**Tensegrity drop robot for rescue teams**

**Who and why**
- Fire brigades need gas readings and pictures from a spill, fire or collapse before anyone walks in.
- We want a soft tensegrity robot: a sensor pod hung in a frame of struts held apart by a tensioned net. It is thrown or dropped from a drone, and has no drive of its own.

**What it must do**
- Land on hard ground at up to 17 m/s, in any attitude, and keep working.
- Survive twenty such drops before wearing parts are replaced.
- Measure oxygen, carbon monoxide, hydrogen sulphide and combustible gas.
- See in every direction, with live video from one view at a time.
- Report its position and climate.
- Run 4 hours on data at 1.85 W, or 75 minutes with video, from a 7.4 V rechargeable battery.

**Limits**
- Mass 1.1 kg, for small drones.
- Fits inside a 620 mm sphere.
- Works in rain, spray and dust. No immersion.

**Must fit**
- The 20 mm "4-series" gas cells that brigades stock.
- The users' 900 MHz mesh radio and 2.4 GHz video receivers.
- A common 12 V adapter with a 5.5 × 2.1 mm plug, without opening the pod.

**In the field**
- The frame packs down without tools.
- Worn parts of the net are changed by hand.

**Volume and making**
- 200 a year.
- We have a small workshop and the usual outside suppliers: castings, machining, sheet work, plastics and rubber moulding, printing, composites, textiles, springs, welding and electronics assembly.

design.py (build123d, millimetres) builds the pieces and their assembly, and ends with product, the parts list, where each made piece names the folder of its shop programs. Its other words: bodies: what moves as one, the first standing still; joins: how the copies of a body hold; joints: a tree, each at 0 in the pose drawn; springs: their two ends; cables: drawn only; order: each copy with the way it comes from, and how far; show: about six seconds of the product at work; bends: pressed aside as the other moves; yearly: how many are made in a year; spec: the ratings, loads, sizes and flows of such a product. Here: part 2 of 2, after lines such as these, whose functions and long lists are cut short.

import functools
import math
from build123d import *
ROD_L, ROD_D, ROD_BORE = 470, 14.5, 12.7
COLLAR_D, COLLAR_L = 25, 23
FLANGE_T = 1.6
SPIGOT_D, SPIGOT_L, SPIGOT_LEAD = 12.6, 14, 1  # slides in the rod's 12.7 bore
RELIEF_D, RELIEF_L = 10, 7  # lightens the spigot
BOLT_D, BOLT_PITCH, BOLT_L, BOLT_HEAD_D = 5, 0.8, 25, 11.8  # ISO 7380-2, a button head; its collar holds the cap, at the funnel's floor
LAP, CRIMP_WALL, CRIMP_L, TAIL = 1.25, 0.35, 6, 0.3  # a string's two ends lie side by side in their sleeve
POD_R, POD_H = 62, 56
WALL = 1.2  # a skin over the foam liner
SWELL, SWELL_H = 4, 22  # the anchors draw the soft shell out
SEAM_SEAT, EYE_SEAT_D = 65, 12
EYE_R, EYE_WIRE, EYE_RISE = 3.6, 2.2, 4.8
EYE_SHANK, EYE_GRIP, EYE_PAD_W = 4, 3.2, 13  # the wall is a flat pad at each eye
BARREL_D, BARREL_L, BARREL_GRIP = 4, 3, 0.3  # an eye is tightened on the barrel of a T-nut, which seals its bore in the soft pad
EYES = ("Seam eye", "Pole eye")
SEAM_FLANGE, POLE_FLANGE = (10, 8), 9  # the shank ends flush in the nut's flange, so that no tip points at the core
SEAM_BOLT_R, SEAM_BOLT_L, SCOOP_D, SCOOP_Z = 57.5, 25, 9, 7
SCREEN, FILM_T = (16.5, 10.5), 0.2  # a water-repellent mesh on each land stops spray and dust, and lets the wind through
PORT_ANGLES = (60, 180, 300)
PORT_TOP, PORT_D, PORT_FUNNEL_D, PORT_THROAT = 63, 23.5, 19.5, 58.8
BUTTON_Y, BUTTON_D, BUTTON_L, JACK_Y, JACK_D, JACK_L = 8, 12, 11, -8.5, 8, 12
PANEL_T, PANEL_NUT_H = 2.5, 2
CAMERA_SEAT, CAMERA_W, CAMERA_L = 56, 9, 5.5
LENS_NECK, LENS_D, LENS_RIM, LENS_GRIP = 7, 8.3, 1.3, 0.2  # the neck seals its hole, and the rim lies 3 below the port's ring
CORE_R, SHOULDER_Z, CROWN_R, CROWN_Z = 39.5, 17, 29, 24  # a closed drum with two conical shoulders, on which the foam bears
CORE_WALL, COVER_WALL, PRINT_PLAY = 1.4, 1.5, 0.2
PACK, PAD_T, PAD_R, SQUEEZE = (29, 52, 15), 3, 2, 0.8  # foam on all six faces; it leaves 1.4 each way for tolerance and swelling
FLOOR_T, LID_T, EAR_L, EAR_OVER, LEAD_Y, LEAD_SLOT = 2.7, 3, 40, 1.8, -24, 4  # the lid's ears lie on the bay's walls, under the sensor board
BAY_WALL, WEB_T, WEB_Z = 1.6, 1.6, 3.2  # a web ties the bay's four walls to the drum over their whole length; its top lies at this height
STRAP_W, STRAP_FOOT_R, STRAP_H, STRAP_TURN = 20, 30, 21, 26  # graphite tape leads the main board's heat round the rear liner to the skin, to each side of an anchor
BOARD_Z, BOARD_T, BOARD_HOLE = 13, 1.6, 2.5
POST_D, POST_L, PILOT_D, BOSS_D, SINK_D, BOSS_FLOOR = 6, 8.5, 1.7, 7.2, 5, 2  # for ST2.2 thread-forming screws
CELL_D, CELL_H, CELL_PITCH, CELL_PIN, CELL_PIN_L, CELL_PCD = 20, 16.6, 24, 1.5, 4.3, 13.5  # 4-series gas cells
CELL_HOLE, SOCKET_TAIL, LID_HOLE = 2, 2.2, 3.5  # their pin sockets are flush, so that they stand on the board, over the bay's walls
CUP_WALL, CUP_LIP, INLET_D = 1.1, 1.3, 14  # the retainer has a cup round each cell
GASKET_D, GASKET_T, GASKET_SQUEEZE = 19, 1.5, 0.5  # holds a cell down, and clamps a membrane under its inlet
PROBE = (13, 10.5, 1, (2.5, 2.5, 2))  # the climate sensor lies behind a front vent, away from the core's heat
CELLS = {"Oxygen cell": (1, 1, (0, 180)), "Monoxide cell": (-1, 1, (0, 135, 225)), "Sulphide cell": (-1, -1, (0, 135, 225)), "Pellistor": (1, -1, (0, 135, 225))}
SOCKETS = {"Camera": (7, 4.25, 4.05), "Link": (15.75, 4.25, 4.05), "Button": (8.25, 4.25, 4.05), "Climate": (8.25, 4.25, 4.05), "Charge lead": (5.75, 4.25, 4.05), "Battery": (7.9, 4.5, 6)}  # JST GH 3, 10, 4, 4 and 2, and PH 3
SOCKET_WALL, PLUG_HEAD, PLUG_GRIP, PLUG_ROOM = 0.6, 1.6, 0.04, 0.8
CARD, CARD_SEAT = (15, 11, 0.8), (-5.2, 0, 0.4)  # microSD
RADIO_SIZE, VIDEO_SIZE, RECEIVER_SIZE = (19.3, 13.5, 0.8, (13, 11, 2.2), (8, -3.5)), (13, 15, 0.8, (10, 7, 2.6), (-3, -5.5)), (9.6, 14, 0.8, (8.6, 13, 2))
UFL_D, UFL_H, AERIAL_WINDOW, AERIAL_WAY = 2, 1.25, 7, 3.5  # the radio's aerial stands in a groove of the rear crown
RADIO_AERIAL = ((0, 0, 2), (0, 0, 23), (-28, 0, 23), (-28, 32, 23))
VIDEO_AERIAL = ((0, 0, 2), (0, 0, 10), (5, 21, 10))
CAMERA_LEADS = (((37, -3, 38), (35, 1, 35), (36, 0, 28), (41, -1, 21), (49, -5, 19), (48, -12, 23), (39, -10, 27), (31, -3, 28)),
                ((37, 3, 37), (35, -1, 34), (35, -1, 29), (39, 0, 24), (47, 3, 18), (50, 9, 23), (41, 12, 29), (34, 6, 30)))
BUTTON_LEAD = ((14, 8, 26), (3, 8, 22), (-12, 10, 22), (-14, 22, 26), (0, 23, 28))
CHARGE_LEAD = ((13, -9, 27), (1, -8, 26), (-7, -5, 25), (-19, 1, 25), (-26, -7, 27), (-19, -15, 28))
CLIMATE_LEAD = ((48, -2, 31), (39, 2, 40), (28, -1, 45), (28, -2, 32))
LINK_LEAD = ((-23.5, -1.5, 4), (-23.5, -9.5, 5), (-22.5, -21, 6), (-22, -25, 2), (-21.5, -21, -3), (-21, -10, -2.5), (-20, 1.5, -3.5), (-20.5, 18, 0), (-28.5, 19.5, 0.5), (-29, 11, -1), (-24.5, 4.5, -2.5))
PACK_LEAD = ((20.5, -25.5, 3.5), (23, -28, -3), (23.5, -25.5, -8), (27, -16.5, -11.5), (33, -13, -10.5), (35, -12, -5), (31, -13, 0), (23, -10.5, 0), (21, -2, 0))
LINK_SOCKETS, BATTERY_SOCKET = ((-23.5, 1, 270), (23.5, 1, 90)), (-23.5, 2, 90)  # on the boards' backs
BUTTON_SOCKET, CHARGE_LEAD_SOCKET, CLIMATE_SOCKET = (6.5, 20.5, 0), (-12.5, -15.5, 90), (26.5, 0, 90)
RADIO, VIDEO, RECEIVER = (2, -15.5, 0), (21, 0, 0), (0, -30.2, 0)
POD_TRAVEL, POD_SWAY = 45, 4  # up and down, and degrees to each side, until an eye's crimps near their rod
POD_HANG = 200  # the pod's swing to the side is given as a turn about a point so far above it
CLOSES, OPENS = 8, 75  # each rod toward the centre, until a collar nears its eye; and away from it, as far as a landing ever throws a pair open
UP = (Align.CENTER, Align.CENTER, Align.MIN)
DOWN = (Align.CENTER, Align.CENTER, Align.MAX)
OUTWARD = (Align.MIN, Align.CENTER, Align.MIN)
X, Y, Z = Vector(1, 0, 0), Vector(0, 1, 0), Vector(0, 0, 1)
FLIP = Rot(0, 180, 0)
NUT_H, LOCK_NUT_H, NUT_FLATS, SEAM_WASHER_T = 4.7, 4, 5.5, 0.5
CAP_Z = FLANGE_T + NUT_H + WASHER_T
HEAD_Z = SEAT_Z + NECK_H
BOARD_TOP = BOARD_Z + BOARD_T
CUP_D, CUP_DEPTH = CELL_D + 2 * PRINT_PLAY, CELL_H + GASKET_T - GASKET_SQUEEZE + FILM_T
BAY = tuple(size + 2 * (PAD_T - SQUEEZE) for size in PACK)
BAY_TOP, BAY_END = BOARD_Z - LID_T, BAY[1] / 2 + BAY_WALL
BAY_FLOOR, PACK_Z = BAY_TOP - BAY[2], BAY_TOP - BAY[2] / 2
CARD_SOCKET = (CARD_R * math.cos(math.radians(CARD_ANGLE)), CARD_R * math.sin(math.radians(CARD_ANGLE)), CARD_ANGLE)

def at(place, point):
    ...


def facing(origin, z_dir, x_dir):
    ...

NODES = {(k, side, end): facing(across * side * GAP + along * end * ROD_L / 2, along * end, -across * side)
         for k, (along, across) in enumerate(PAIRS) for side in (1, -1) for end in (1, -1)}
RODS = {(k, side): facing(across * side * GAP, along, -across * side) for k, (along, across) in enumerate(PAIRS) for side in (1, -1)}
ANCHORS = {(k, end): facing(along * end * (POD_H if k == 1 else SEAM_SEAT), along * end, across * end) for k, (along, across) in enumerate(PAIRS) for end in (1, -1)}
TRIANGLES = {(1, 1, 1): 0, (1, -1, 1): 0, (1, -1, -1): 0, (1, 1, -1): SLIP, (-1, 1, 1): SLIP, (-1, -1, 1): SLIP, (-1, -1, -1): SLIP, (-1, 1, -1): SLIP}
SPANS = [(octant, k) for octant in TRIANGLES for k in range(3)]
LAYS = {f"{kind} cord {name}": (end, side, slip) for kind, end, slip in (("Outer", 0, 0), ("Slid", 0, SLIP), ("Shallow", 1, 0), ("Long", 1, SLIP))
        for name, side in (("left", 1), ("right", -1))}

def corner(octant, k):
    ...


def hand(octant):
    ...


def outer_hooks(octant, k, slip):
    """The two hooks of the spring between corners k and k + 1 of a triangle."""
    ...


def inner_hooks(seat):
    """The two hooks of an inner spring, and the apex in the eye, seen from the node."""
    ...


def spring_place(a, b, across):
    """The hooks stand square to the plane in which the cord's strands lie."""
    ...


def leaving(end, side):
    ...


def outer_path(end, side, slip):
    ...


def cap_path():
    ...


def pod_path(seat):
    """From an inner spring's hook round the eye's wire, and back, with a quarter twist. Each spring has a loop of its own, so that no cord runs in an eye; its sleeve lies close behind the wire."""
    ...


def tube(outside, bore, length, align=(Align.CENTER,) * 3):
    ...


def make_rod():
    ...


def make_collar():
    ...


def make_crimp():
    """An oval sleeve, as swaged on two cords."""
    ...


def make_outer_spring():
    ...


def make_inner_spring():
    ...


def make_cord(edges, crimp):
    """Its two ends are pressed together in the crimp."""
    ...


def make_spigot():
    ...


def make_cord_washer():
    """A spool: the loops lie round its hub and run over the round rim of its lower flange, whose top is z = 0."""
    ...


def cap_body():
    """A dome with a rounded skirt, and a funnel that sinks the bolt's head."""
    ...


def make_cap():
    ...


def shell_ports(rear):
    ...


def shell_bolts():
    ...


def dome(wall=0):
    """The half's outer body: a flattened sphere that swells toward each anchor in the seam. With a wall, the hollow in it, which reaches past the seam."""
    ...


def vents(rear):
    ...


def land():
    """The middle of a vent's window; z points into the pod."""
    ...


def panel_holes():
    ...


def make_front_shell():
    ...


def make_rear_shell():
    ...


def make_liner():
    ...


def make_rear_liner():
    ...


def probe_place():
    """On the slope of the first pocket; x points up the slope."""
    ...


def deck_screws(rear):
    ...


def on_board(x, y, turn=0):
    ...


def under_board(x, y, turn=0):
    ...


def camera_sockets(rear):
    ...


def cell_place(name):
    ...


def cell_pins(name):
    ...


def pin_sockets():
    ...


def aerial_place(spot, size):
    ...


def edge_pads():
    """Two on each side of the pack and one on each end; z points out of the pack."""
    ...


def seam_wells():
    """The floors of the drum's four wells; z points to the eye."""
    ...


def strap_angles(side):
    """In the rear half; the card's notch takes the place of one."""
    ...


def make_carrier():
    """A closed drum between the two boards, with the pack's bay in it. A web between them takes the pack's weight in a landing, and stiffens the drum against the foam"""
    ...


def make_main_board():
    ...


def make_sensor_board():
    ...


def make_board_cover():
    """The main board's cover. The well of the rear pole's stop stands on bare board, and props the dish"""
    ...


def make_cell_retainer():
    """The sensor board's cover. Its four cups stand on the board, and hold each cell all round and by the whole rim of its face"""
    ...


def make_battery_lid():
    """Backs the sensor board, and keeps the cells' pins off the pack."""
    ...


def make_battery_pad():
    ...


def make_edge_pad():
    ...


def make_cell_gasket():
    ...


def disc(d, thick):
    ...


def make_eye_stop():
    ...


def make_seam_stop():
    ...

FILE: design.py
# ---------------------------------------------------------------- bought parts
def screw(d, length, head_d, head_h, key, button):
    with BuildPart() as p:
        with BuildSketch(Plane.XZ):
            with BuildLine():
                shoulder, crown = (head_d / 2, head_h * (0.15 if button else 0.9)), (head_d * (0.2 if button else 0.45), head_h)
                Polyline(crown, (0, head_h), (0, -length), (0.38 * d, -length), (d / 2, 0.12 * d - length), (d / 2, 0), (head_d / 2, 0), shoulder)
                RadiusArc(shoulder, crown, -0.62 * head_d) if button else Line(shoulder, crown)
            make_face()
        revolve(axis=Axis.Z)
        with BuildSketch(Plane.XY.offset(head_h)):
            RegularPolygon(key / 2, 6, major_radius=False)
        extrude(amount=-0.6 * head_h, mode=Mode.SUBTRACT)
    return p.part


def nut(d, flats, height, collar=0, edge=None):
    with BuildPart() as p:
        with BuildSketch():
            RegularPolygon(flats / 2, 6, major_radius=False)
        extrude(amount=height)
        with BuildSketch(Plane.XZ):
            edge = edge or 0.12 * d
            Polygon((0, 0), (flats / 2, 0), (0.58 * flats, edge), (0.58 * flats, height - edge), (flats / 2, height), (0, height), align=None)
        revolve(axis=Axis.Z, mode=Mode.INTERSECT)
        if collar:
            with Locations((0, 0, height)):
                Cone(0.47 * flats, 0.4 * flats, collar, align=UP)
        Hole(d / 2)
    return p.part


def make_cap_bolt():
    shank = screw(BOLT_D, BOLT_L, 9.5, 2.75, 3, True)
    with BuildPart() as p:
        add(shank)
        Cone(BOLT_HEAD_D / 2, BOLT_HEAD_D / 2 - 0.3, 0.9, align=UP)
    return p.part


def make_tapping_screw():
    """ST2.2 x 9.5, pan head."""
    with BuildPart() as p:
        with BuildSketch(Plane.XZ):
            Polygon((0, -9.5), (0.2, -9.5), (1.1, -7.75), (1.1, 0), (2.1, 0), (2.1, 1), (1.4, 1.8), (0, 1.8), align=None)
        revolve(axis=Axis.Z)
        with BuildSketch(Plane.XY.offset(1.8)):
            Rectangle(2, 0.5)
            Rectangle(0.5, 2)
        extrude(amount=-1, mode=Mode.SUBTRACT)
    return p.part


def make_eye_bolt():
    """z = 0 is the shoulder."""
    with BuildPart() as p:
        Cylinder(1.5, EYE_SHANK, align=DOWN)
        Cone(3.2, 1.6, 1.6, align=UP)
        with Locations(Pos(0, 0, EYE_RISE) * Rot(0, 90, 0)):
            Torus(EYE_R, EYE_WIRE / 2)
    return p.part


def make_eye_nut(eye):
    """A T-nut: for the seam with an oblong flange, for a pole with two flats on a round one; z = 0 is the barrel's end."""
    with BuildPart() as p:
        with BuildSketch(Plane.XY.offset(BARREL_L)):
            if eye == "Seam eye":
                RectangleRounded(*SEAM_FLANGE, 1)
            else:
                Circle(POLE_FLANGE / 2)
                Rectangle(POLE_FLANGE - 1, POLE_FLANGE + 1, mode=Mode.INTERSECT)
        extrude(amount=EYE_SHANK - BARREL_L)
        Cylinder(BARREL_D / 2, BARREL_L, align=UP)
        Hole(1.5)
    return p.part


def make_vent_screen():
    with BuildPart() as p:
        with BuildSketch():
            RectangleRounded(*SCREEN, 1)
        extrude(amount=FILM_T)
    return p.part


def make_heat_strap(side):
    """A length of tape as it lies along x: on the main board's back, along the drum, between the liners, and under the skin."""
    with BuildPart() as foam:
        add(dome(WALL + FILM_T), rotation=(0, 0, -side * STRAP_TURN))
        split(bisect_by=Plane.XY.offset(FILM_T))
    with BuildPart() as p:
        with BuildSketch(Plane.XZ):
            Polygon((STRAP_FOOT_R, BOARD_Z), (STRAP_FOOT_R, BOARD_Z - FILM_T), (CORE_R, BOARD_Z - FILM_T), (CORE_R, 0), (POD_R + SWELL, 0), (POD_R + SWELL, FILM_T),
                    (CORE_R + FILM_T, FILM_T), (CORE_R + FILM_T, BOARD_Z), align=None)
        revolve(axis=Axis.Z)
        add(disc(2 * (POD_R + SWELL), STRAP_H) - foam.part - disc(2 * CORE_R, STRAP_H))
        Box(POD_R + SWELL, STRAP_W, POD_H, align=OUTWARD, mode=Mode.INTERSECT)
        add(dome(WALL), rotation=(0, 0, -side * STRAP_TURN), mode=Mode.INTERSECT)
    return p.part


def make_battery():
    with BuildPart() as p:
        Box(*PACK)
        fillet(p.edges(), 2)
    return p.part


def make_camera():
    """z = 0 is its shoulder. The lens's rim is pushed through the port's hole and lies in the funnel."""
    neck, r = PORT_THROAT - CAMERA_SEAT, LENS_D / 2
    with BuildPart() as p:
        with BuildSketch():
            RectangleRounded(CAMERA_W, CAMERA_W, 1)
        extrude(amount=-CAMERA_L)
        with BuildSketch(Plane.XZ):
            Polygon((0, 0), (LENS_NECK / 2, 0), (LENS_NECK / 2, neck), (r, neck + 0.4), (r, neck + 0.6), (r - 0.8, neck + LENS_RIM), (r - 1.3, neck + LENS_RIM), (r - 2, neck + 0.7), (0, neck + 0.7), align=None)
        revolve(axis=Axis.Z)
    return p.part


def make_gas_cell(name):
    """z = 0 is the board's face."""
    with BuildPart() as p:
        Cylinder(CELL_D / 2, CELL_H, align=UP)
        chamfer(p.edges().filter_by(GeomType.CIRCLE), 0.5)
        with Locations((0, 0, CELL_H)):
            Hole(INLET_D / 2, 0.6)
        with Locations(*cell_pins(name)):
            Cylinder(CELL_PIN / 2, CELL_PIN_L, align=DOWN)
    return p.part


def make_pin_socket():
    """Flush with the board's face, with its collar on the back. Its slit tail springs on the pin."""
    with BuildPart() as p:
        Cylinder(CELL_HOLE / 2 - 0.05, BOARD_T + SOCKET_TAIL, align=DOWN)
        with Locations((0, 0, -BOARD_T)):
            Cylinder(CELL_HOLE / 2 + 0.35, 0.4, align=DOWN)
        Hole(CELL_PIN / 2 - 0.005)
        Hole(CELL_PIN / 2 + 0.04, BOARD_T + 0.8)
        with Locations((0, 0, -BOARD_T - 0.5)):
            Box(CELL_HOLE, 0.2, SOCKET_TAIL, align=DOWN, mode=Mode.SUBTRACT)
    return p.part


def make_aerial(points):
    """A wire on a U.FL plug."""
    with BuildPart() as p:
        with BuildLine():
            FilletPolyline(*points, radius=4)
        with BuildSketch(Plane(origin=points[0])):
            Circle(0.5)
        sweep()
        Cylinder(UFL_D / 2 + 0.6, 2.5, align=UP)
        Cylinder((UFL_D - PLUG_GRIP) / 2, UFL_H, align=UP, mode=Mode.SUBTRACT)
    return p.part


def plug_section(kind, grip=0):
    """The rib on one side is the key."""
    long, wide, _ = SOCKETS[kind]
    with BuildSketch() as s:
        Rectangle(long - 2 * SOCKET_WALL + grip, wide - 2 * SOCKET_WALL + grip)
        Rectangle(2, wide / 2, align=(Align.CENTER, Align.MIN))
    return s.sketch


def make_socket(kind):
    section = Pos(0, 0, 1) * plug_section(kind)
    with BuildPart() as p:
        Box(*SOCKETS[kind], align=UP)
        extrude(section, amount=SOCKETS[kind][2], mode=Mode.SUBTRACT)
    return p.part


def make_plug(kind):
    section, (long, wide, high) = Pos(0, 0, 1) * plug_section(kind, PLUG_GRIP), SOCKETS[kind]
    with BuildPart() as p:
        extrude(section, amount=high - 1)
        with Locations((0, 0, high)):
            Box(long - SOCKET_WALL, wide, PLUG_HEAD, align=UP)
    return p.part


def module(long, wide, thick, shield, socket=None):
    """A small board with a shield, and beside it the U.FL socket of its aerial."""
    with BuildPart() as p:
        Box(long, wide, thick, align=UP)
        Box(*shield, align=UP)
        chamfer(p.edges().group_by(Axis.Z)[-1], 0.3)
        if socket:
            with Locations((*socket, thick)):
                Cylinder(UFL_D / 2, UFL_H, align=UP)
    return p.part


def make_card_socket():
    with BuildPart() as p:
        Box(11.4, 12, 1.5, align=UP)
        with Locations(CARD_SEAT):
            Box(CARD[0], CARD[1] - PLUG_GRIP, CARD[2], align=(Align.MIN, Align.CENTER, Align.MIN), mode=Mode.SUBTRACT)
    return p.part


def make_memory_card():
    with BuildPart() as p:
        Box(*CARD, align=(Align.MIN, Align.CENTER, Align.MIN))
        fillet(p.edges().filter_by(Axis.Z), 0.8)
    return p.part


def make_power_switch():
    """A sealed button with a lamp ring; z = 0 is the panel."""
    with BuildPart() as p:
        Cylinder(BUTTON_D / 2, BUTTON_L, align=DOWN)
        Cone(BUTTON_D / 2 + 1, BUTTON_D / 2, 1.5, align=UP)
        Cylinder(BUTTON_D / 2 - 1.5, 2.2, align=UP)
    return p.part


def make_charge_socket():
    """For a 5.5 x 2.1 barrel plug; z = 0 is the panel."""
    with BuildPart() as p:
        Cylinder(JACK_D / 2, JACK_L, align=DOWN)
        Cylinder(JACK_D / 2 + 1.25, 1.5, align=UP)
        with BuildSketch(Plane.XY.offset(1.5)):
            Circle(2.85)
            Circle(1, mode=Mode.SUBTRACT)
        extrude(amount=-9.5, mode=Mode.SUBTRACT)
        with Locations((0, 0, 1.5)):
            Hole(2.85, 2)
    return p.part


def make_socket_cap():
    with BuildPart() as p:
        with BuildSketch():
            SlotCenterPoint((2, 0), (4, 0), JACK_D + 2.5)
        extrude(amount=1.5)
        add(tube(6, 2.5, 4, DOWN))
    return p.part


# ---------------------------------------------------------------- where the copies stand
# The robot rests on one closed triangle, so a diagonal of the frame is upright.
REST = facing((0, 0, 0), (-1, 1, 1), (8, 3, 5)).inverse()
STANDING = (2, 1)  # the rod that stays where it is
FRAME = Pos(0, 0, -(REST * NODES[(*STANDING, -1)] * Pos(0, 0, CAP_Z) * cap_body()).bounding_box().min.Z) * REST
POD = FRAME * facing((0, 0, 0), -Y, X)
FRONT, REAR = POD, POD * FLIP
DECKS = ((FRONT, False), (REAR, True))
COLLARED = [(2, 1), (2, -1)]
nodes = {n: FRAME * place for n, place in NODES.items()}
anchors = {a: FRAME * place for a, place in ANCHORS.items()}
seat = lambda key: POD_H if key[0] == 1 else SEAM_SEAT
eye_name = lambda key: "Pole eye" if key[0] == 1 else "Seam eye"
# Every loop of cord: its piece, what it hangs on, its place, and its path with the crimp's place
LOOPS = [(name, corner(o, k + end), nodes[corner(o, k + end)] * leaving(end, side), outer_path(end, side, slip))
         for name, (end, side, slip) in LAYS.items() for o, k in SPANS if (hand(o), TRIANGLES[o]) == (side, slip)]
LOOPS += [("Cap cord", n, place, cap_path()) for n, place in nodes.items()]
LOOPS += [("Pole cord" if a[0] == 1 else "Seam cord", a, place * Rot(0, 0, turn), pod_path(seat(a))) for a, place in anchors.items() for turn in (0, 180)]
OUTER_ENDS = [[at(FRAME, hook) for hook in outer_hooks(o, k, TRIANGLES[o])] for o, k in SPANS]
INNER_ENDS = [[at(place, hook) for hook in inner_hooks(seat(n))[:2]] for n, place in nodes.items()]
SOCKET_PLACES = {"Camera": [deck * on_board(*spot) for deck, rear in DECKS for spot in camera_sockets(rear)],
                 "Link": [deck * under_board(*spot) for (deck, _), spot in zip(DECKS, LINK_SOCKETS)],
                 "Climate": [FRONT * on_board(*CLIMATE_SOCKET)], "Button": [REAR * on_board(*BUTTON_SOCKET)], "Charge lead": [REAR * on_board(*CHARGE_LEAD_SOCKET)], "Battery": [REAR * under_board(*BATTERY_SOCKET)]}
panel = {name: REAR * place for name, (place, _) in panel_holes().items()}

PLACES = {
    "Rod": [FRAME * place for place in RODS.values()],
    "Collar": [FRAME * RODS[r] for r in COLLARED],
    "Spigot": list(nodes.values()),
    "Cap nut": [n * Pos(0, 0, FLANGE_T) for n in nodes.values()],
    "Cord washer": [n * Pos(0, 0, CAP_Z) for n in nodes.values()],
    "Cap": [n * Pos(0, 0, CAP_Z) for n in nodes.values()],
    "Cap bolt": [n * Pos(0, 0, CAP_Z + HEAD_Z) for n in nodes.values()],
    **{name: [place for piece, _, place, _ in LOOPS if piece == name] for name, *_ in LOOPS},
    "Crimp": [place * path[1] for _, _, place, path in LOOPS],
    "Outer spring": [spring_place(*ends, (nodes[corner(o, k)] * leaving(0, hand(o))).y_axis.direction) for ends, (o, k) in zip(OUTER_ENDS, SPANS)],
    "Inner spring": [spring_place(*ends, n.y_axis.direction) for ends, n in zip(INNER_ENDS, nodes.values())],
    "Front shell": [FRONT],
    "Rear shell": [REAR],
    "Vent screen": [half * vent * land() for half, rear in DECKS for vent in vents(rear)],
    "Liner": [FRONT],
    "Rear liner": [REAR],
    "Climate sensor": [FRONT * probe_place()],
    "Seam screw": [POD * bolt * FLIP * Pos(0, 0, SCOOP_Z + SEAM_WASHER_T) for bolt in shell_bolts()],
    "Seam washer": [POD * bolt * half * Pos(0, 0, SCOOP_Z) for half in (Location(), FLIP) for bolt in shell_bolts()],
    "Seam nut": [POD * bolt * Pos(0, 0, SCOOP_Z + SEAM_WASHER_T) for bolt in shell_bolts()],
    **{name: [place for a, place in anchors.items() if eye_name(a) == name] for name in EYES},
    "Anchor nut": [FRAME * facing(place.position, -place.position, Y.cross(place.position)) for a, place in ANCHORS.items() if eye_name(a) == "Seam eye"],
    "Eye nut": [place * FLIP for a, place in anchors.items() if eye_name(a) == "Pole eye"],
    "Camera": [deck * place * Pos(0, 0, CAMERA_SEAT) for deck, rear in DECKS for place in shell_ports(rear)],
    **{name: [place] for name, place in panel.items()},
    "Switch nut": [panel["Power switch"] * FLIP * Pos(0, 0, PANEL_T)],
    "Socket nut": [panel["Charge socket"] * FLIP * Pos(0, 0, PANEL_T)],
    "Socket cap": [panel["Charge socket"] * Pos(0, 0, 1.5)],
    "Carrier": [FRONT],
    "Battery": [FRONT * Pos(0, 0, PACK_Z)],
    "Battery pad": [FRONT * Pos(0, 0, z) for z in (BAY_FLOOR, PACK_Z + PACK[2] / 2)],
    "Edge pad": [FRONT * place * Pos(0, 0, -SQUEEZE) for place in edge_pads()],
    "Battery lid": [FRONT * Pos(0, 0, BAY_TOP)],
    "Sensor board": [FRONT * Pos(0, 0, BOARD_Z)],
    "Main board": [REAR * Pos(0, 0, BOARD_Z)],
    "Cell retainer": [FRONT],
    "Board cover": [REAR],
    "Board screw": [deck * Pos(screw + Z * (BOARD_TOP + BOSS_FLOOR)) for deck, rear in DECKS for screw in deck_screws(rear)],
    **{f"{kind} {part}": places for kind, places in SOCKET_PLACES.items() for part in ("socket", "plug")},
    **{name: [FRONT * on_board(*cell_place(name))] for name in CELLS},
    "Pin socket": [FRONT * place for _, place in pin_sockets()],
    "Cell gasket": [FRONT * on_board(*cell_place(name)) * Pos(0, 0, CELL_H - GASKET_SQUEEZE) for name in CELLS],
    "Cell membrane": [FRONT * on_board(*cell_place(name)) * Pos(0, 0, CUP_DEPTH - FILM_T) for name in CELLS],
    "Eye stop": [deck * Pos(0, 0, BOARD_TOP + COVER_WALL) for deck, _ in DECKS],
    "Seam stop": [FRONT * well for well in seam_wells()],
    **{f"Heat strap {name}": [REAR * Rot(0, 0, a) for a in strap_angles(side)] for name, side in (("left", 1), ("right", -1))},
    "Positioning receiver": [FRONT * on_board(*RECEIVER)],
    "Radio": [REAR * on_board(*RADIO)],
    "Video transmitter": [REAR * on_board(*VIDEO)],
    "Radio aerial": [REAR * aerial_place(RADIO, RADIO_SIZE)],
    "Video aerial": [REAR * aerial_place(VIDEO, VIDEO_SIZE)],
    "Card socket": [REAR * on_board(*CARD_SOCKET)],
    "Memory card": [REAR * on_board(*CARD_SOCKET) * Pos(CARD_SEAT)],
}


def placed(name, piece):
    return [place * piece for place in PLACES[name]]


if __name__ == "__main__":
    assembly = Compound(children=[
        *placed("Rod", make_rod()),  # Rod
        *placed("Collar", make_collar()),  # Collar
        *placed("Spigot", make_spigot()),  # Spigot
        *placed("Cap nut", nut(BOLT_D, 8, NUT_H)),  # Cap nut
        *placed("Cord washer", make_cord_washer()),  # Cord washer
        *placed("Cap", make_cap()),  # Cap
        *placed("Cap bolt", make_cap_bolt()),  # Cap bolt
        *placed("Outer cord left", make_cord(*outer_path(*LAYS["Outer cord left"]))),  # Outer cord left
        *placed("Outer cord right", make_cord(*outer_path(*LAYS["Outer cord right"]))),  # Outer cord right
        *placed("Slid cord left", make_cord(*outer_path(*LAYS["Slid cord left"]))),  # Slid cord left
        *placed("Slid cord right", make_cord(*outer_path(*LAYS["Slid cord right"]))),  # Slid cord right
        *placed("Shallow cord left", make_cord(*outer_path(*LAYS["Shallow cord left"]))),  # Shallow cord left
        *placed("Shallow cord right", make_cord(*outer_path(*LAYS["Shallow cord right"]))),  # Shallow cord right
        *placed("Long cord left", make_cord(*outer_path(*LAYS["Long cord left"]))),  # Long cord left
        *placed("Long cord right", make_cord(*outer_path(*LAYS["Long cord right"]))),  # Long cord right
        *placed("Cap cord", make_cord(*cap_path())),  # Cap cord
        *placed("Seam cord", make_cord(*pod_path(SEAM_SEAT))),  # Seam cord
        *placed("Pole cord", make_cord(*pod_path(POD_H))),  # Pole cord
        *placed("Crimp", make_crimp()),  # Crimp
        *placed("Outer spring", make_outer_spring()),  # Outer spring
        *placed("Inner spring", make_inner_spring()),  # Inner spring
        *placed("Front shell", make_front_shell()),  # Front shell
        *placed("Rear shell", make_rear_shell()),  # Rear shell
        *placed("Vent screen", make_vent_screen()),  # Vent screen
        *placed("Liner", make_liner()),  # Liner
        *placed("Rear liner", make_rear_liner()),  # Rear liner
        *placed("Climate sensor", module(*PROBE)),  # Climate sensor
        *placed("Seam screw", screw(3, SEAM_BOLT_L, 5.5, 3, 2.5, False)),  # Seam screw
        *placed("Seam washer", tube(7, 3.2, SEAM_WASHER_T, UP)),  # Seam washer
        *placed("Seam nut", nut(3, NUT_FLATS, 2.4, LOCK_NUT_H - 2.4)),  # Seam nut
        *placed("Seam eye", make_eye_bolt()),  # Seam eye
        *placed("Pole eye", make_eye_bolt()),  # Pole eye
        *placed("Anchor nut", make_eye_nut("Seam eye")),  # Anchor nut
        *placed("Eye nut", make_eye_nut("Pole eye")),  # Eye nut
        *placed("Camera", make_camera()),  # Camera
        *placed("Power switch", make_power_switch()),  # Power switch
        *placed("Switch nut", nut(BUTTON_D, BUTTON_D + 2, PANEL_NUT_H, edge=0.3)),  # Switch nut
        *placed("Charge socket", make_charge_socket()),  # Charge socket
        *placed("Socket nut", nut(JACK_D, JACK_D + 2, PANEL_NUT_H, edge=0.3)),  # Socket nut
        *placed("Socket cap", make_socket_cap()),  # Socket cap
        *placed("Carrier", make_carrier()),  # Carrier
        *placed("Battery", make_battery()),  # Battery
        *placed("Battery pad", make_battery_pad()),  # Battery pad
        *placed("Edge pad", make_edge_pad()),  # Edge pad
        *placed("Battery lid", make_battery_lid()),  # Battery lid
        *placed("Sensor board", make_sensor_board()),  # Sensor board
        *placed("Main board", make_main_board()),  # Main board
        *placed("Cell retainer", make_cell_retainer()),  # Cell retainer
        *placed("Board cover", make_board_cover()),  # Board cover
        *placed("Board screw", make_tapping_screw()),  # Board screw
        *placed("Camera socket", make_socket("Camera")),  # Camera socket
        *placed("Camera plug", make_plug("Camera")),  # Camera plug
        *placed("Link socket", make_socket("Link")),  # Link socket
        *placed("Link plug", make_plug("Link")),  # Link plug
        *placed("Climate socket", make_socket("Climate")),  # Climate socket
        *placed("Climate plug", make_plug("Climate")),  # Climate plug
        *placed("Button socket", make_socket("Button")),  # Button socket
        *placed("Button plug", make_plug("Button")),  # Button plug
        *placed("Charge lead socket", make_socket("Charge lead")),  # Charge lead socket
        *placed("Charge lead plug", make_plug("Charge lead")),  # Charge lead plug
        *placed("Battery socket", make_socket("Battery")),  # Battery socket
        *placed("Battery plug", make_plug("Battery")),  # Battery plug
        *placed("Oxygen cell", make_gas_cell("Oxygen cell")),  # Oxygen cell
        *placed("Monoxide cell", make_gas_cell("Monoxide cell")),  # Monoxide cell
        *placed("Sulphide cell", make_gas_cell("Sulphide cell")),  # Sulphide cell
        *placed("Pellistor", make_gas_cell("Pellistor")),  # Pellistor
        *placed("Pin socket", make_pin_socket()),  # Pin socket
        *placed("Cell gasket", make_cell_gasket()),  # Cell gasket
        *placed("Cell membrane", disc(GASKET_D, FILM_T)),  # Cell membrane
        *placed("Eye stop", make_eye_stop()),  # Eye stop
        *placed("Seam stop", make_seam_stop()),  # Seam stop
        *placed("Heat strap left", make_heat_strap(1)),  # Heat strap left
        *placed("Heat strap right", make_heat_strap(-1)),  # Heat strap right
        *placed("Positioning receiver", module(*RECEIVER_SIZE)),  # Positioning receiver
        *placed("Radio", module(*RADIO_SIZE)),  # Radio
        *placed("Video transmitter", module(*VIDEO_SIZE)),  # Video transmitter
        *placed("Radio aerial", make_aerial(RADIO_AERIAL)),  # Radio aerial
        *placed("Video aerial", make_aerial(VIDEO_AERIAL)),  # Video aerial
        *placed("Card socket", make_card_socket()),  # Card socket
        *placed("Memory card", make_memory_card()),  # Memory card
    ])


# ---------------------------------------------------------------- product
def copies(*names):
    return [f"{name}-{k + 1}" for name in names for k in range(len(PLACES[name]))]


def out(place, axis=Z):
    """A direction of a place, in the product's frame."""
    return list(at(place, axis) - place.position)


def put(copy, travel, axis=Z):
    """The step that brings a copy in along one of its own axes."""
    name, _, k = copy.rpartition("-")
    return {"put": [copy], "from": out(PLACES[name][int(k) - 1], axis), "travel": travel}


def spot(place, point, way):
    return ["pod", list(at(place, point)), out(place, Vector(way).normalized())]


def made(folder, material, finish):
    return {"folder": folder, "material": material, "finish": finish}


def bought(name, finish, grams, **more):
    return {"bought": name, "finish": finish, "grams": grams, **more}


def thread(d, pitch, start, end, male=True):
    return [{"male": male, "d": d, "pitch": pitch, "from": [0, 0, start], "to": [0, 0, end]}]


node_no = {n: k + 1 for k, n in enumerate(NODES)}
rod_no = {r: k + 1 for k, r in enumerate(RODS)}
rod_name = {(k, side): f"rod {'XYZ'[k]}{1 if side > 0 else 2}" for k, side in RODS}
eye = dict(zip(sorted(ANCHORS, key=lambda a: eye_name(a) == "Pole eye"), copies(*EYES)))
eye_nut = dict(zip(eye, copies("Anchor nut", "Eye nut")))
# Each loop as (its copy, its sleeve, the node or anchor that it hangs on)
loops = [(f"{name}-{sum(other[0] == name for other in LOOPS[:k + 1])}", sleeve, key)
         for k, ((name, key, *_), sleeve) in enumerate(zip(LOOPS, copies("Crimp")))]
loops_on = lambda key: [(cord, crimp) for cord, crimp, on in loops if on == key]
outer_cord = dict(zip((span for lay in LAYS.values() for span in SPANS if (0, hand(span[0]), TRIANGLES[span[0]]) == lay), (cord for cord, *_ in loops)))
springs_on = lambda n: [spring for spring, span in zip(copies("Outer spring"), SPANS) if corner(*span) == n]
node_copies = lambda n: [f"{name}-{node_no[n]}" for name in ("Cap", "Cord washer", "Cap bolt", "Cap nut", "Spigot")] + [c for pair in loops_on(n) for c in pair]

# A spring is hooked between two bodies and belongs to neither; it is listed with the rod at its first hook. Each cord swings with its spring, and is listed with its cap or eye
bodies = {rod_name[r]: [f"Rod-{rod_no[r]}", *(f"Collar-{k + 1}" for k, c in enumerate(COLLARED) if c == r),
                        *(c for end in (1, -1) for c in (*node_copies((*r, end)), f"Inner spring-{node_no[(*r, end)]}")),
                        *(f"Outer spring-{k + 1}" for k, span in enumerate(SPANS) if corner(*span)[:2] == r)]
          for r in sorted(RODS, key=lambda r: r != STANDING)}
bodies["pod"] = [c for c in copies(*PLACES) if not any(c in body for body in bodies.values())]

# Nothing is driven and nothing is guided: each rod and the pod float in the net with six freedoms. The joints name only the frame's softest
# motion, in which the three pairs open or close with their rods parallel, and the pod's swing between them until it meets a rod
# The landing moves them ("load"), and the 36 springs hold them and bring them back. There are no stops. No rod ever moves alone: in a hard
# landing the rods also tilt, the frame folds flat, some spans fall slack, and the pod thrusts the rods aside and goes on to the ground
inward = {r: RODS[r].x_axis.direction - RODS[STANDING].x_axis.direction for r in RODS if r != STANDING}

joints = [{"name": rod_name[r], "type": "slide", "on": rod_name[STANDING], "moves": rod_name[r], "at": list(at(FRAME, RODS[r].position)), "axis": out(FRAME, way.normalized()),
           "range": [round(-OPENS * way.length), round(CLOSES * way.length)], "holds_by": "load"} for r, way in inward.items()]
centre_way = Vector(out(FRAME, -RODS[STANDING].x_axis.direction))  # the frame's centre goes so, as the pairs close
joints.append({"name": "pod", "type": "turn-slide", "on": rod_name[STANDING], "moves": "pod", "at": list(POD.position + Z * POD_HANG), "axis": [0, 0, 1], "about": list(centre_way.cross(Z).normalized()),
               "range": {"slide": [-POD_TRAVEL, POD_TRAVEL], "turn": [-POD_SWAY, POD_SWAY]}, "holds_by": "load"})


def bounce(closed, lift, seconds):
    """The pairs closed by so much, and the pod so far above the frame's centre."""
    sway = math.degrees(closed * centre_way.cross(Z).length / POD_HANG)
    return {"move": {**{rod_name[r]: round(closed * way.length) for r, way in inward.items()}, "pod.slide": round(closed * centre_way.Z + lift), "pod.turn": round(sway, 1)}, "seconds": seconds}


# The rod opposite the standing one closes only as the pod gives way, and the Y rods open only as that rod does.
by_name = {joint["name"]: joint for joint in joints}
by_name["rod Z2"]["after"] = {name: value for name, value in bounce(CLOSES, 0, 0)["move"].items() if name.startswith("pod")}
by_name["rod Y1"]["after"] = by_name["rod Y2"]["after"] = {"rod Z2": -2 * OPENS}

on_sensor_board = [*copies("Positioning receiver", "Climate socket"), *copies("Camera socket")[:3]]
under_sensor_board = [*copies("Pin socket"), "Link socket-1"]
on_main_board = [*copies("Radio", "Video transmitter", "Card socket", "Button socket", "Charge lead socket"), *copies("Camera socket")[3:]]
under_main_board = ["Battery socket-1", "Link socket-2"]
outer_plugs, inner_plugs = copies("Camera plug", "Climate plug", "Button plug", "Charge lead plug"), copies("Link plug", "Battery plug")
screens = (copies("Vent screen")[:len(vents(False))], copies("Vent screen")[len(vents(False)):])
straps = copies("Heat strap left", "Heat strap right")
joins = [
    *([f"Collar-{k + 1}", f"Rod-{rod_no[r]}", "press"] for k, r in enumerate(COLLARED)),
    *([crimp, cord, "crimp"] for cord, crimp, _ in loops),
    *([cord, f"Cord washer-{node_no[n]}", "linked"] for n in NODES for cord, _ in loops_on(n)),
    # Every spring is hooked into a loop at both ends, without a knot. Only the first hook of each outer spring is listed
    *([outer_cord[span], spring, "tie"] for spring, span in zip(copies("Outer spring"), SPANS)),
    # A pod's loop is laid round the wire of its closed eye and then crimped shut
    *([cord, eye[a], "tie"] for a in ANCHORS for cord, _ in loops_on(a)),
    # A spigot is held by the net, not by its weight: 85 N press its flange on the rod's end, and it comes out for packing
    *([f"Spigot-{k}", f"Rod-{rod_no[n[:2]]}", "rests"] for n, k in node_no.items()),
    *([camera, "Front shell-1" if k < 3 else "Rear shell-1", "snap"] for k, camera in enumerate(copies("Camera"))),
    # Screens, pads, the climate sensor's back and the straps' feet are self-adhesive; the shell's lands and the liner are primed for them
    *([screen, shell, "glue"] for shell, some in zip(copies("Front shell", "Rear shell"), screens) for screen in some),
    *([strap, "Main board-1", "glue"] for strap in straps),
    ["Climate sensor-1", "Liner-1", "glue"],
    *([c, "Carrier-1", "glue"] for c in ("Battery pad-1", *copies("Edge pad"))),
    ["Battery pad-2", "Battery-1", "glue"],
    ["Socket cap-1", "Charge socket-1", "press"],
    *([stop, lid, "press"] for stop, lid in zip(copies("Eye stop"), copies("Cell retainer", "Board cover"))),
    *([stop, "Carrier-1", "press"] for stop in copies("Seam stop")),
    *([c, "Sensor board-1", "solder"] for c in on_sensor_board + under_sensor_board),
    *([c, "Main board-1", "solder"] for c in on_main_board + under_main_board),
    # These come apart by hand: the GH plugs latch, the plugs of pack and aerials have a detent and a dab of silicone, and cells and card stick in spring contacts. All sockets are packed with contact grease against damp
    *([plug, plug.replace("plug", "socket"), "press"] for plug in outer_plugs + inner_plugs),
    *([f"{name}-1", socket, "press"] for socket, (name, _) in zip(copies("Pin socket"), pin_sockets())),
    ["Memory card-1", "Card socket-1", "press"],
    ["Radio aerial-1", "Radio-1", "press"],
    ["Video aerial-1", "Video transmitter-1", "press"],
]


def eye_steps(a):
    """A pole's eye is tightened in its nut through the shell, with thread lock."""
    return [put(eye[a], EYE_SHANK + 2), put(eye_nut[a], 12)]


def half_steps(rear):
    """The eye, the screens, the cameras and, in the rear half, button, socket and the seam eyes' nuts go into the bare shell; then the liner, with the leads drawn through it."""
    controls = [put(c, 20) for c in copies("Power switch", "Switch nut", "Charge socket", "Socket nut", "Socket cap", "Anchor nut")] if rear else []
    return [{"put": ["Rear shell-1" if rear else "Front shell-1"]}, *eye_steps((1, 1 if rear else -1)), *controls, *(put(c, 10) for c in screens[rear]),
            *(put(c, 10, -Z) for c in copies("Camera")[3 * rear:][:3]), {"put": ["@lined core" if rear else "@front liner"], "from": out(DECKS[rear][0], -Z), "travel": 60}]


def loop_steps(key):
    return [step for cord, crimp in loops_on(key) for step in ({"put": [cord], "in_place": "threaded"}, {"put": [crimp], "along": cord})]


# Each spigot is jammed against its cap's nut.
# Plugs are put with their boards; their leads are long enough to be plugged while the board or the half is held beside its place
order = [
    {"group": "sensor board", "steps": [{"put": ["Sensor board-1"]}, {"put": on_sensor_board, "from": out(FRONT), "travel": 10}, {"put": under_sensor_board, "from": out(REAR), "travel": 10},
                                        put("Link plug-1", 8), *(put(c, 10) for c in copies(*CELLS, "Cell gasket", "Cell membrane"))]},
    {"group": "main board", "steps": [{"put": ["Main board-1"]}, {"put": on_main_board, "from": out(REAR), "travel": 10}, {"put": under_main_board, "from": out(FRONT), "travel": 10},
                                      put("Link plug-2", 8), put("Battery plug-1", 8), put("Memory card-1", 15, X), *(put(c, 10, -Z) for c in straps)]},
    {"group": "core", "steps": [
        {"put": ["Carrier-1"]}, put("Battery pad-1", 30), *({"put": [c], "from": out(FRONT), "travel": 25} for c in copies("Edge pad")),
        put("Battery-1", 25), put("Battery pad-2", 10), put("Battery lid-1", 10),
        {"put": ["@sensor board"], "from": out(FRONT), "travel": 15}, put("Cell retainer-1", 25), *(put(c, 20) for c in copies("Board screw")[:4]),
        {"put": ["@main board"], "from": out(REAR), "travel": 15}, put("Board cover-1", 10), *(put(c, 20) for c in copies("Board screw")[4:]),
        *(put(c, 20) for c in copies("Eye stop", "Seam stop")), *(put(c, 10) for c in copies("Video aerial", "Radio aerial") + outer_plugs)]},
    # The straps' free ends are folded over the rear liner's rim, and the shell then holds them against its skin.
    {"group": "lined core", "steps": [{"put": ["@core"]}, put("Rear liner-1", 45)]},
    {"group": "front liner", "steps": [{"put": ["Liner-1"]}, put("Climate sensor-1", 15)]},
    {"group": "front half", "steps": half_steps(rear=False)},
    *half_steps(rear=True),
    # The nuts stick in the rear lugs with their barrels flush while the front lugs pass. Each eye then draws its nut home, and is tightened on the barrel with 0.3 N m and low-strength thread lock.
    {"put": ["@front half"], "from": out(FRONT), "travel": 50, "aside": {c: out(place, Z * EYE_GRIP / 2) for c, place in zip(copies("Anchor nut"), PLACES["Anchor nut"])}},
    *(put(c, 35) for c in copies("Seam washer", "Seam screw", "Seam nut")),
    *(put(c, EYE_SHANK + 2) for c in copies("Seam eye")),
    *(step for a in ANCHORS for step in loop_steps(a)),
    *(put(c, 12, X) for c in copies("Inner spring")),
    *(step for n, k in node_no.items() for step in (
        {"group": f"node {k}", "steps": [{"put": [f"Cord washer-{k}"]}, *loop_steps(n), put(f"Cap-{k}", 12), put(f"Cap bolt-{k}", 35), put(f"Cap nut-{k}", 18, -Z), put(f"Spigot-{k}", 12, -Z)]},
        {"put": [f"@node {k}"], "from": out(nodes[n], (inner_hooks(seat(n))[0] - inner_hooks(seat(n))[1]).normalized()), "travel": 10})),
    *(put(c, 12, X) for c in copies("Outer spring")),
    *({"group": rod_name[r], "steps": [{"put": [f"Rod-{rod_no[r]}"]}, put(f"Collar-{k + 1}", ROD_L / 2 + COLLAR_L)]} for k, r in enumerate(COLLARED)),
    # The rods go in last, each while its two nodes are pulled apart against the springs.
    *({"put": [f"@{rod_name[r]}" if r in COLLARED else f"Rod-{k}"], "from": out(FRAME * RODS[r], -X), "travel": 30,
       "aside": {c: out(nodes[(*r, end)], Z * (SPIGOT_L + 1)) for end in (1, -1) for c in (*node_copies((*r, end)), *springs_on((*r, end)))}} for r, k in rod_no.items()),
]

# Supply: the protected 7.4 V pack, by its three-core lead (plus, thermistor, minus; 2 A) to the main board's fuse.
# Charging: 12 V, 0.6 A from a mains adapter, by the capped socket and its two-core lead, through a fuse and a diode to the main board's charger (8.4 V, 0.67 A), which reads the pack's thermistor.
# The button's four-core lead (two for the contact, two for its lamp) starts both converters; the controller keeps them on, and lets go after a press of three seconds.
# 5 V, 2 A from one converter: six cameras at 70 mA and the video transmitter at 300 mA, all switched by the controller.
# 3.3 V, 2 A from the other: controller, radio and card, and over the link the gas cells, the receiver and, by its four-core lead from the sensor board, the climate sensor.
# Each camera's three-core lead (5 V, video, ground) goes to the board on its side; the link brings three pictures to the selector.
# There are no motors, brakes or encoders, and so no stop circuit. No wire leaves the pod.
def at_plug(kind, k=0, way=-Z):
    return spot(SOCKET_PLACES[kind][k], (0, 0, SOCKETS[kind][2] + PLUG_HEAD), way)


def lead(d, finish, start, place, points, end):
    """From one terminal to the other through points of a place; at each it heads from the point before to the one after."""
    chain = [Vector(start[1]), *(at(place, p) for p in points), Vector(end[1])]
    return {"d": d, "finish": finish, "through": [start, *(["pod", list(p), list((after - before).normalized())] for before, p, after in zip(chain, chain[1:], chain[2:])), end]}


cables = [
    *(lead(1, "black rubber", spot(camera, (0, CAMERA_W / 2, -CAMERA_L / 2), Y), DECKS[k // 3][0] * Rot(0, 0, PORT_ANGLES[k % 3]), CAMERA_LEADS[k // 3], at_plug("Camera", k))
      for k, camera in enumerate(PLACES["Camera"])),
    lead(1.4, "black rubber", spot(panel["Power switch"], (0, 0, -BUTTON_L), -Z), REAR, BUTTON_LEAD, at_plug("Button")),
    lead(1.4, "red plastic", spot(panel["Charge socket"], (0, 0, -JACK_L), -Z), REAR, CHARGE_LEAD, at_plug("Charge lead")),
    lead(1, "grey plastic", spot(FRONT * probe_place(), (PROBE[0] / 2, 0, PROBE[2]), X), FRONT, CLIMATE_LEAD, at_plug("Climate")),
    lead(1, "grey plastic", at_plug("Link", 0, Z), FRONT, LINK_LEAD, at_plug("Link", 1)),
    lead(1.6, "red plastic", spot(FRONT, (PACK[0] / 2, LEAD_Y, WEB_Z + LEAD_SLOT / 2), X), FRONT, PACK_LEAD, at_plug("Battery")),
]

cord = lambda use, grams: bought(f"braided nylon cord 1.2 mm, {use}", "#f2e21c plastic", grams, material="nylon cord", flexible=True)
YELLOW = "#ffc400 plastic"
product = {
    "name": "Tensegrity air-drop sensor robot",
    "yearly": 200,
    "pieces": {
        "Rod": bought("roll-wrapped carbon-fibre tube 14.5 x 12.7 x 470, with hoop plies", "#1c1c1e plastic", 27, material="carbon fibre"),
        "Collar": made("collar", "TPU", YELLOW),
        "Spigot": made("spigot", "aluminium 6061-T6", "aluminium") | {"threads": [{"male": False, "d": BOLT_D, "pitch": BOLT_PITCH, "from": [0, 0, FLANGE_T], "to": [0, 0, RELIEF_L - SPIGOT_L]}]},
        "Cap nut": {"bought": "ISO4032 M5", "finish": "blackened steel"},
        "Cord washer": made("cord_washer", "aluminium 7075-T6", "aluminium"),  # its thin flange bears the cap when that strikes the ground
        "Cap": made("cap", "TPU", YELLOW),
        "Cap bolt": bought(f"button-head screw with collar ISO 7380-2 M{BOLT_D} x {BOLT_L}, stainless A2-70", "stainless steel", 4.9, material="stainless steel 304", threads=thread(BOLT_D, BOLT_PITCH, 0, -BOLT_L)),
        # The outer loops have three cut lengths; each way in which one lies on its hub is drawn as a piece
        **{name: cord(f"outer loop, {name.lower()}", grams) for name, grams in zip(LAYS, (0.22, 0.22, 0.17, 0.17, 0.22, 0.22, 0.27, 0.27))},
        "Cap cord": cord("cap loop", 0.12),
        "Seam cord": cord("seam loop", 0.12),
        "Pole cord": cord("pole loop", 0.14),
        "Crimp": bought(f"oval aluminium crimp sleeve 1.3 x {CRIMP_L}", "aluminium", 0.04, material="aluminium"),
        "Outer spring": made("outer_spring", "spring steel", "zinc steel"),
        "Inner spring": made("inner_spring", "spring steel", "zinc steel"),
        "Front shell": made("front_shell", "TPU", YELLOW),
        "Rear shell": made("rear_shell", "TPU", YELLOW),
        "Vent screen": bought(f"self-adhesive vent of water-repellent polyester mesh, 40 micron, {SCREEN[0]} x {SCREEN[1]}", "black plastic", 0.02, material="polyester fabric", flexible=True),
        "Liner": made("liner", "foam", "dark grey foam"),  # expanded polypropylene, which recovers from a blow, as in a multi-impact helmet
        "Rear liner": made("rear_liner", "foam", "dark grey foam"),
        "Climate sensor": bought("coated BME280 climate sensor module, 3.3 V 1 mA, with lead", "#5a2a80 plastic", 0.7),
        "Seam screw": {"bought": f"ISO4762 M3x{SEAM_BOLT_L}", "finish": "blackened steel"},
        "Seam washer": {"bought": "ISO7089 M3", "finish": "blackened steel"},
        "Seam nut": {"bought": "ISO10511 M3", "finish": "blackened steel"},
        **{name: bought(f"eye bolt M3 x {EYE_SHANK}, 5 mm eye, stainless A4-70", "stainless steel", 1.3, material="stainless steel 316", threads=thread(3, 0.5, 0, -EYE_SHANK)) for name in EYES},
        "Anchor nut": bought(f"oblong-base T-nut M3, barrel {BARREL_D} x {BARREL_L}, flange {SEAM_FLANGE[0]} x {SEAM_FLANGE[1]}, stainless", "stainless steel", 0.7, material="stainless steel 304", threads=thread(3, 0.5, 0, EYE_SHANK, male=False)),
        "Eye nut": bought(f"round-base T-nut M3, barrel {BARREL_D} x {BARREL_L}, flange {POLE_FLANGE}, stainless", "stainless steel", 0.55, material="stainless steel 304", threads=thread(3, 0.5, 0, EYE_SHANK, male=False)),
        "Camera": bought("sealed miniature video camera 9 x 9, 5 V 70 mA, with lead", "black plastic", 1.3),
        "Power switch": bought("sealed push button 12 mm with lamp ring, IP67, 24 V 0.2 A, with lead", "black plastic", 3, threads=thread(BUTTON_D, 0.75, 0, -7)),
        "Switch nut": bought("panel nut M12 x 0.75, 14 across flats", "brass", 0.9, material="brass", threads=thread(BUTTON_D, 0.75, 0, PANEL_NUT_H, male=False)),
        "Charge socket": bought("sealed DC socket 5.5 x 2.1, 2 A, with lead", "black plastic", 2, threads=thread(JACK_D, 0.75, 0, -7)),
        "Socket nut": bought("panel nut M8 x 0.75, 10 across flats", "brass", 0.6, material="brass", threads=thread(JACK_D, 0.75, 0, PANEL_NUT_H, male=False)),
        "Socket cap": bought("tethered rubber cap for a DC socket 5.5 x 2.1", "black rubber", 0.3, material="silicone"),
        "Carrier": made("carrier", "PA12", "light grey plastic"),
        "Battery": bought("lithium-polymer pack 2S 7.4 V 1000 mAh with protection and balancing board and thermistor", "#2a55a8 plastic", 50),
        "Battery pad": made("battery_pad", "foam", "dark grey foam"),
        "Edge pad": made("edge_pad", "foam", "dark grey foam"),
        "Battery lid": made("battery_lid", "acetal (POM)", "black plastic"),
        "Sensor board": made("sensor_board", "FR4", "green plastic"),
        "Main board": made("main_board", "FR4", "green plastic"),
        "Cell retainer": made("cell_retainer", "PA12", "light grey plastic"),
        "Board cover": made("board_cover", "PA12", "light grey plastic"),
        "Board screw": {"bought": "TAPPING 2.2x9.5"},
        "Camera socket": bought("JST GH socket BM03B-GHS-TBT", "white plastic", 0.15),
        "Camera plug": bought("JST GH plug GHR-03V-S", "white plastic", 0.1),
        "Link socket": bought("JST GH socket BM10B-GHS-TBT", "white plastic", 0.35),
        "Link plug": bought("JST GH plug GHR-10V-S", "white plastic", 0.25),
        "Climate socket": bought("JST GH socket BM04B-GHS-TBT", "white plastic", 0.18),
        "Climate plug": bought("JST GH plug GHR-04V-S", "white plastic", 0.12),
        "Button socket": bought("JST GH socket BM04B-GHS-TBT", "white plastic", 0.18),
        "Button plug": bought("JST GH plug GHR-04V-S", "white plastic", 0.12),
        "Charge lead socket": bought("JST GH socket BM02B-GHS-TBT, 1 A", "white plastic", 0.12),
        "Charge lead plug": bought("JST GH plug GHR-02V-S, 1 A", "white plastic", 0.08),
        "Battery socket": bought("JST PH socket B3B-PH-K, 2 A", "white plastic", 0.25),
        "Battery plug": bought("JST PH plug PHR-3, 2 A", "white plastic", 0.15),
        "Oxygen cell": bought("4-series oxygen cell", "#d8d8d8 plastic", 16),
        "Monoxide cell": bought("4-series carbon monoxide cell", "#b02820 plastic", 5),
        "Sulphide cell": bought("4-series hydrogen sulphide cell", "#8a6a30 plastic", 5),
        "Pellistor": bought("4-series combustible gas sensor 3 V 75 mA", "stainless steel", 22),
        "Pin socket": bought("solder-in spring socket for 1.5 mm pins", "brass", 0.04, material="brass"),
        "Cell gasket": made("cell_gasket", "foam", "dark grey foam"),
        "Cell membrane": bought(f"gas-permeable ePTFE membrane disc {GASKET_D} mm", "white plastic", 0.03, material="PTFE", flexible=True),
        "Eye stop": made("eye_stop", "foam", "dark grey foam"),
        "Seam stop": made("seam_stop", "foam", "dark grey foam"),
        # The straps have one cut length; each way in which one lies is drawn as a piece
        **{f"Heat strap {side}": bought(f"graphite heat-spreading tape {STRAP_W} x 65, 0.1 thick between insulating films, 700 W/mK", "black plastic", 0.3, material="graphite", flexible=True) for side in ("left", "right")},
        "Positioning receiver": bought("Quectel L96 satellite receiver with all-round chip aerial, 3.3 V 25 mA", "stainless steel", 0.6),
        "Radio": bought("XBee XR 900 MHz mesh radio, micro module with U.FL socket, 3.3 V 110 mA", "#2a55a8 plastic", 1.2),
        "Video transmitter": bought("video transmitter module with U.FL socket, 5 V 300 mA", "black plastic", 1.5),
        "Radio aerial": bought("quarter-wave wire aerial 900 MHz with U.FL plug", "black plastic", 0.3, material="copper", flexible=True),
        "Video aerial": bought("quarter-wave wire aerial 2.4 GHz with U.FL plug", "black plastic", 0.1, material="copper", flexible=True),
        "Card socket": bought("microSD socket Molex 104031-0811", "stainless steel", 0.4),
        "Memory card": bought("microSD card 32 GB", "black plastic", 0.25),
    },
    "bodies": bodies,
    "joins": joins,
    "joints": joints,
    "springs": [
        *({"copy": copy, "from": [rod_name[corner(o, k)[:2]], list(a)], "to": [rod_name[corner(o, k + 1)[:2]], list(b)]} for copy, (o, k), (a, b) in zip(copies("Outer spring"), SPANS, OUTER_ENDS)),
        *({"copy": copy, "from": [rod_name[n[:2]], list(a)], "to": ["pod", list(b)]} for copy, n, (a, b) in zip(copies("Inner spring"), NODES, INNER_ENDS)),
    ],
    # The two loops of each eye straddle a rod, which presses them aside when the pod swings.
    "bends": [[cord, other] for (k, end) in ANCHORS for cord, _ in loops_on((k, end)) for r in [((k + 2) % 3, end)]
              for other in (f"Rod-{rod_no[r]}", *(f"Collar-{n + 1}" for n, c in enumerate(COLLARED) if c == r))],
    "cables": cables,
    "order": order,
    "show": [bounce(7, 0, 0.5), bounce(0, -10, 0.3), bounce(0, -POD_TRAVEL, 0.5), bounce(-10, 28, 1.2), bounce(3, -30, 1.1), bounce(-6, 18, 1), bounce(2, -8, 0.8), bounce(0, 0, 0.6), {"light": True, "seconds": 0.5}],
    # steady video takes 4.8 W and empties the pack in 90 minutes at most
    # In still air it warms the pack by 23 K and the gas cells by 19 K. Above 55 C on the main board's thermistor the controller falls back to single pictures.
    # The net alone stops the pod up to about 7 m/s. Faster, the pod reaches the ground, with 15 m/s and 47 J at worst, and crushes 13 to 18 of foam: 750 g in the mean, about 1500 g at the peak.
    # The most loaded springs then take a set. The net keeps some tension for twenty drops at 12 m/s, but only for five at full speed; its springs are changed by hand.
    # The loads are those of a landing at the terminal 17 m/s: two springs on an eye, the ground's thrust on the end of a rod, and pack (on the lid, and sideways on the bay) and pellistor at 1500 times their weight.
    "spec": {"grams": 1100, "volts": 7.4, "watts": 1.85, "run_hours": 4,
             "loads": [{"on": eye[(0, 1)], "newtons": 190, "way": out(anchors[(0, 1)])},
                       {"on": f"Cord washer-{node_no[(*STANDING, 1)]}", "newtons": 1100, "way": out(nodes[(*STANDING, 1)], -Z)},
                       {"on": "Battery lid-1", "newtons": 735, "way": out(FRONT)},
                       {"on": "Carrier-1", "newtons": 735, "way": out(FRONT, X), "at": list(at(FRONT, (BAY[0] / 2, 0, PACK_Z)))},
                       {"on": "Pellistor-1", "newtons": 325, "way": out(FRONT, X)}]},
}
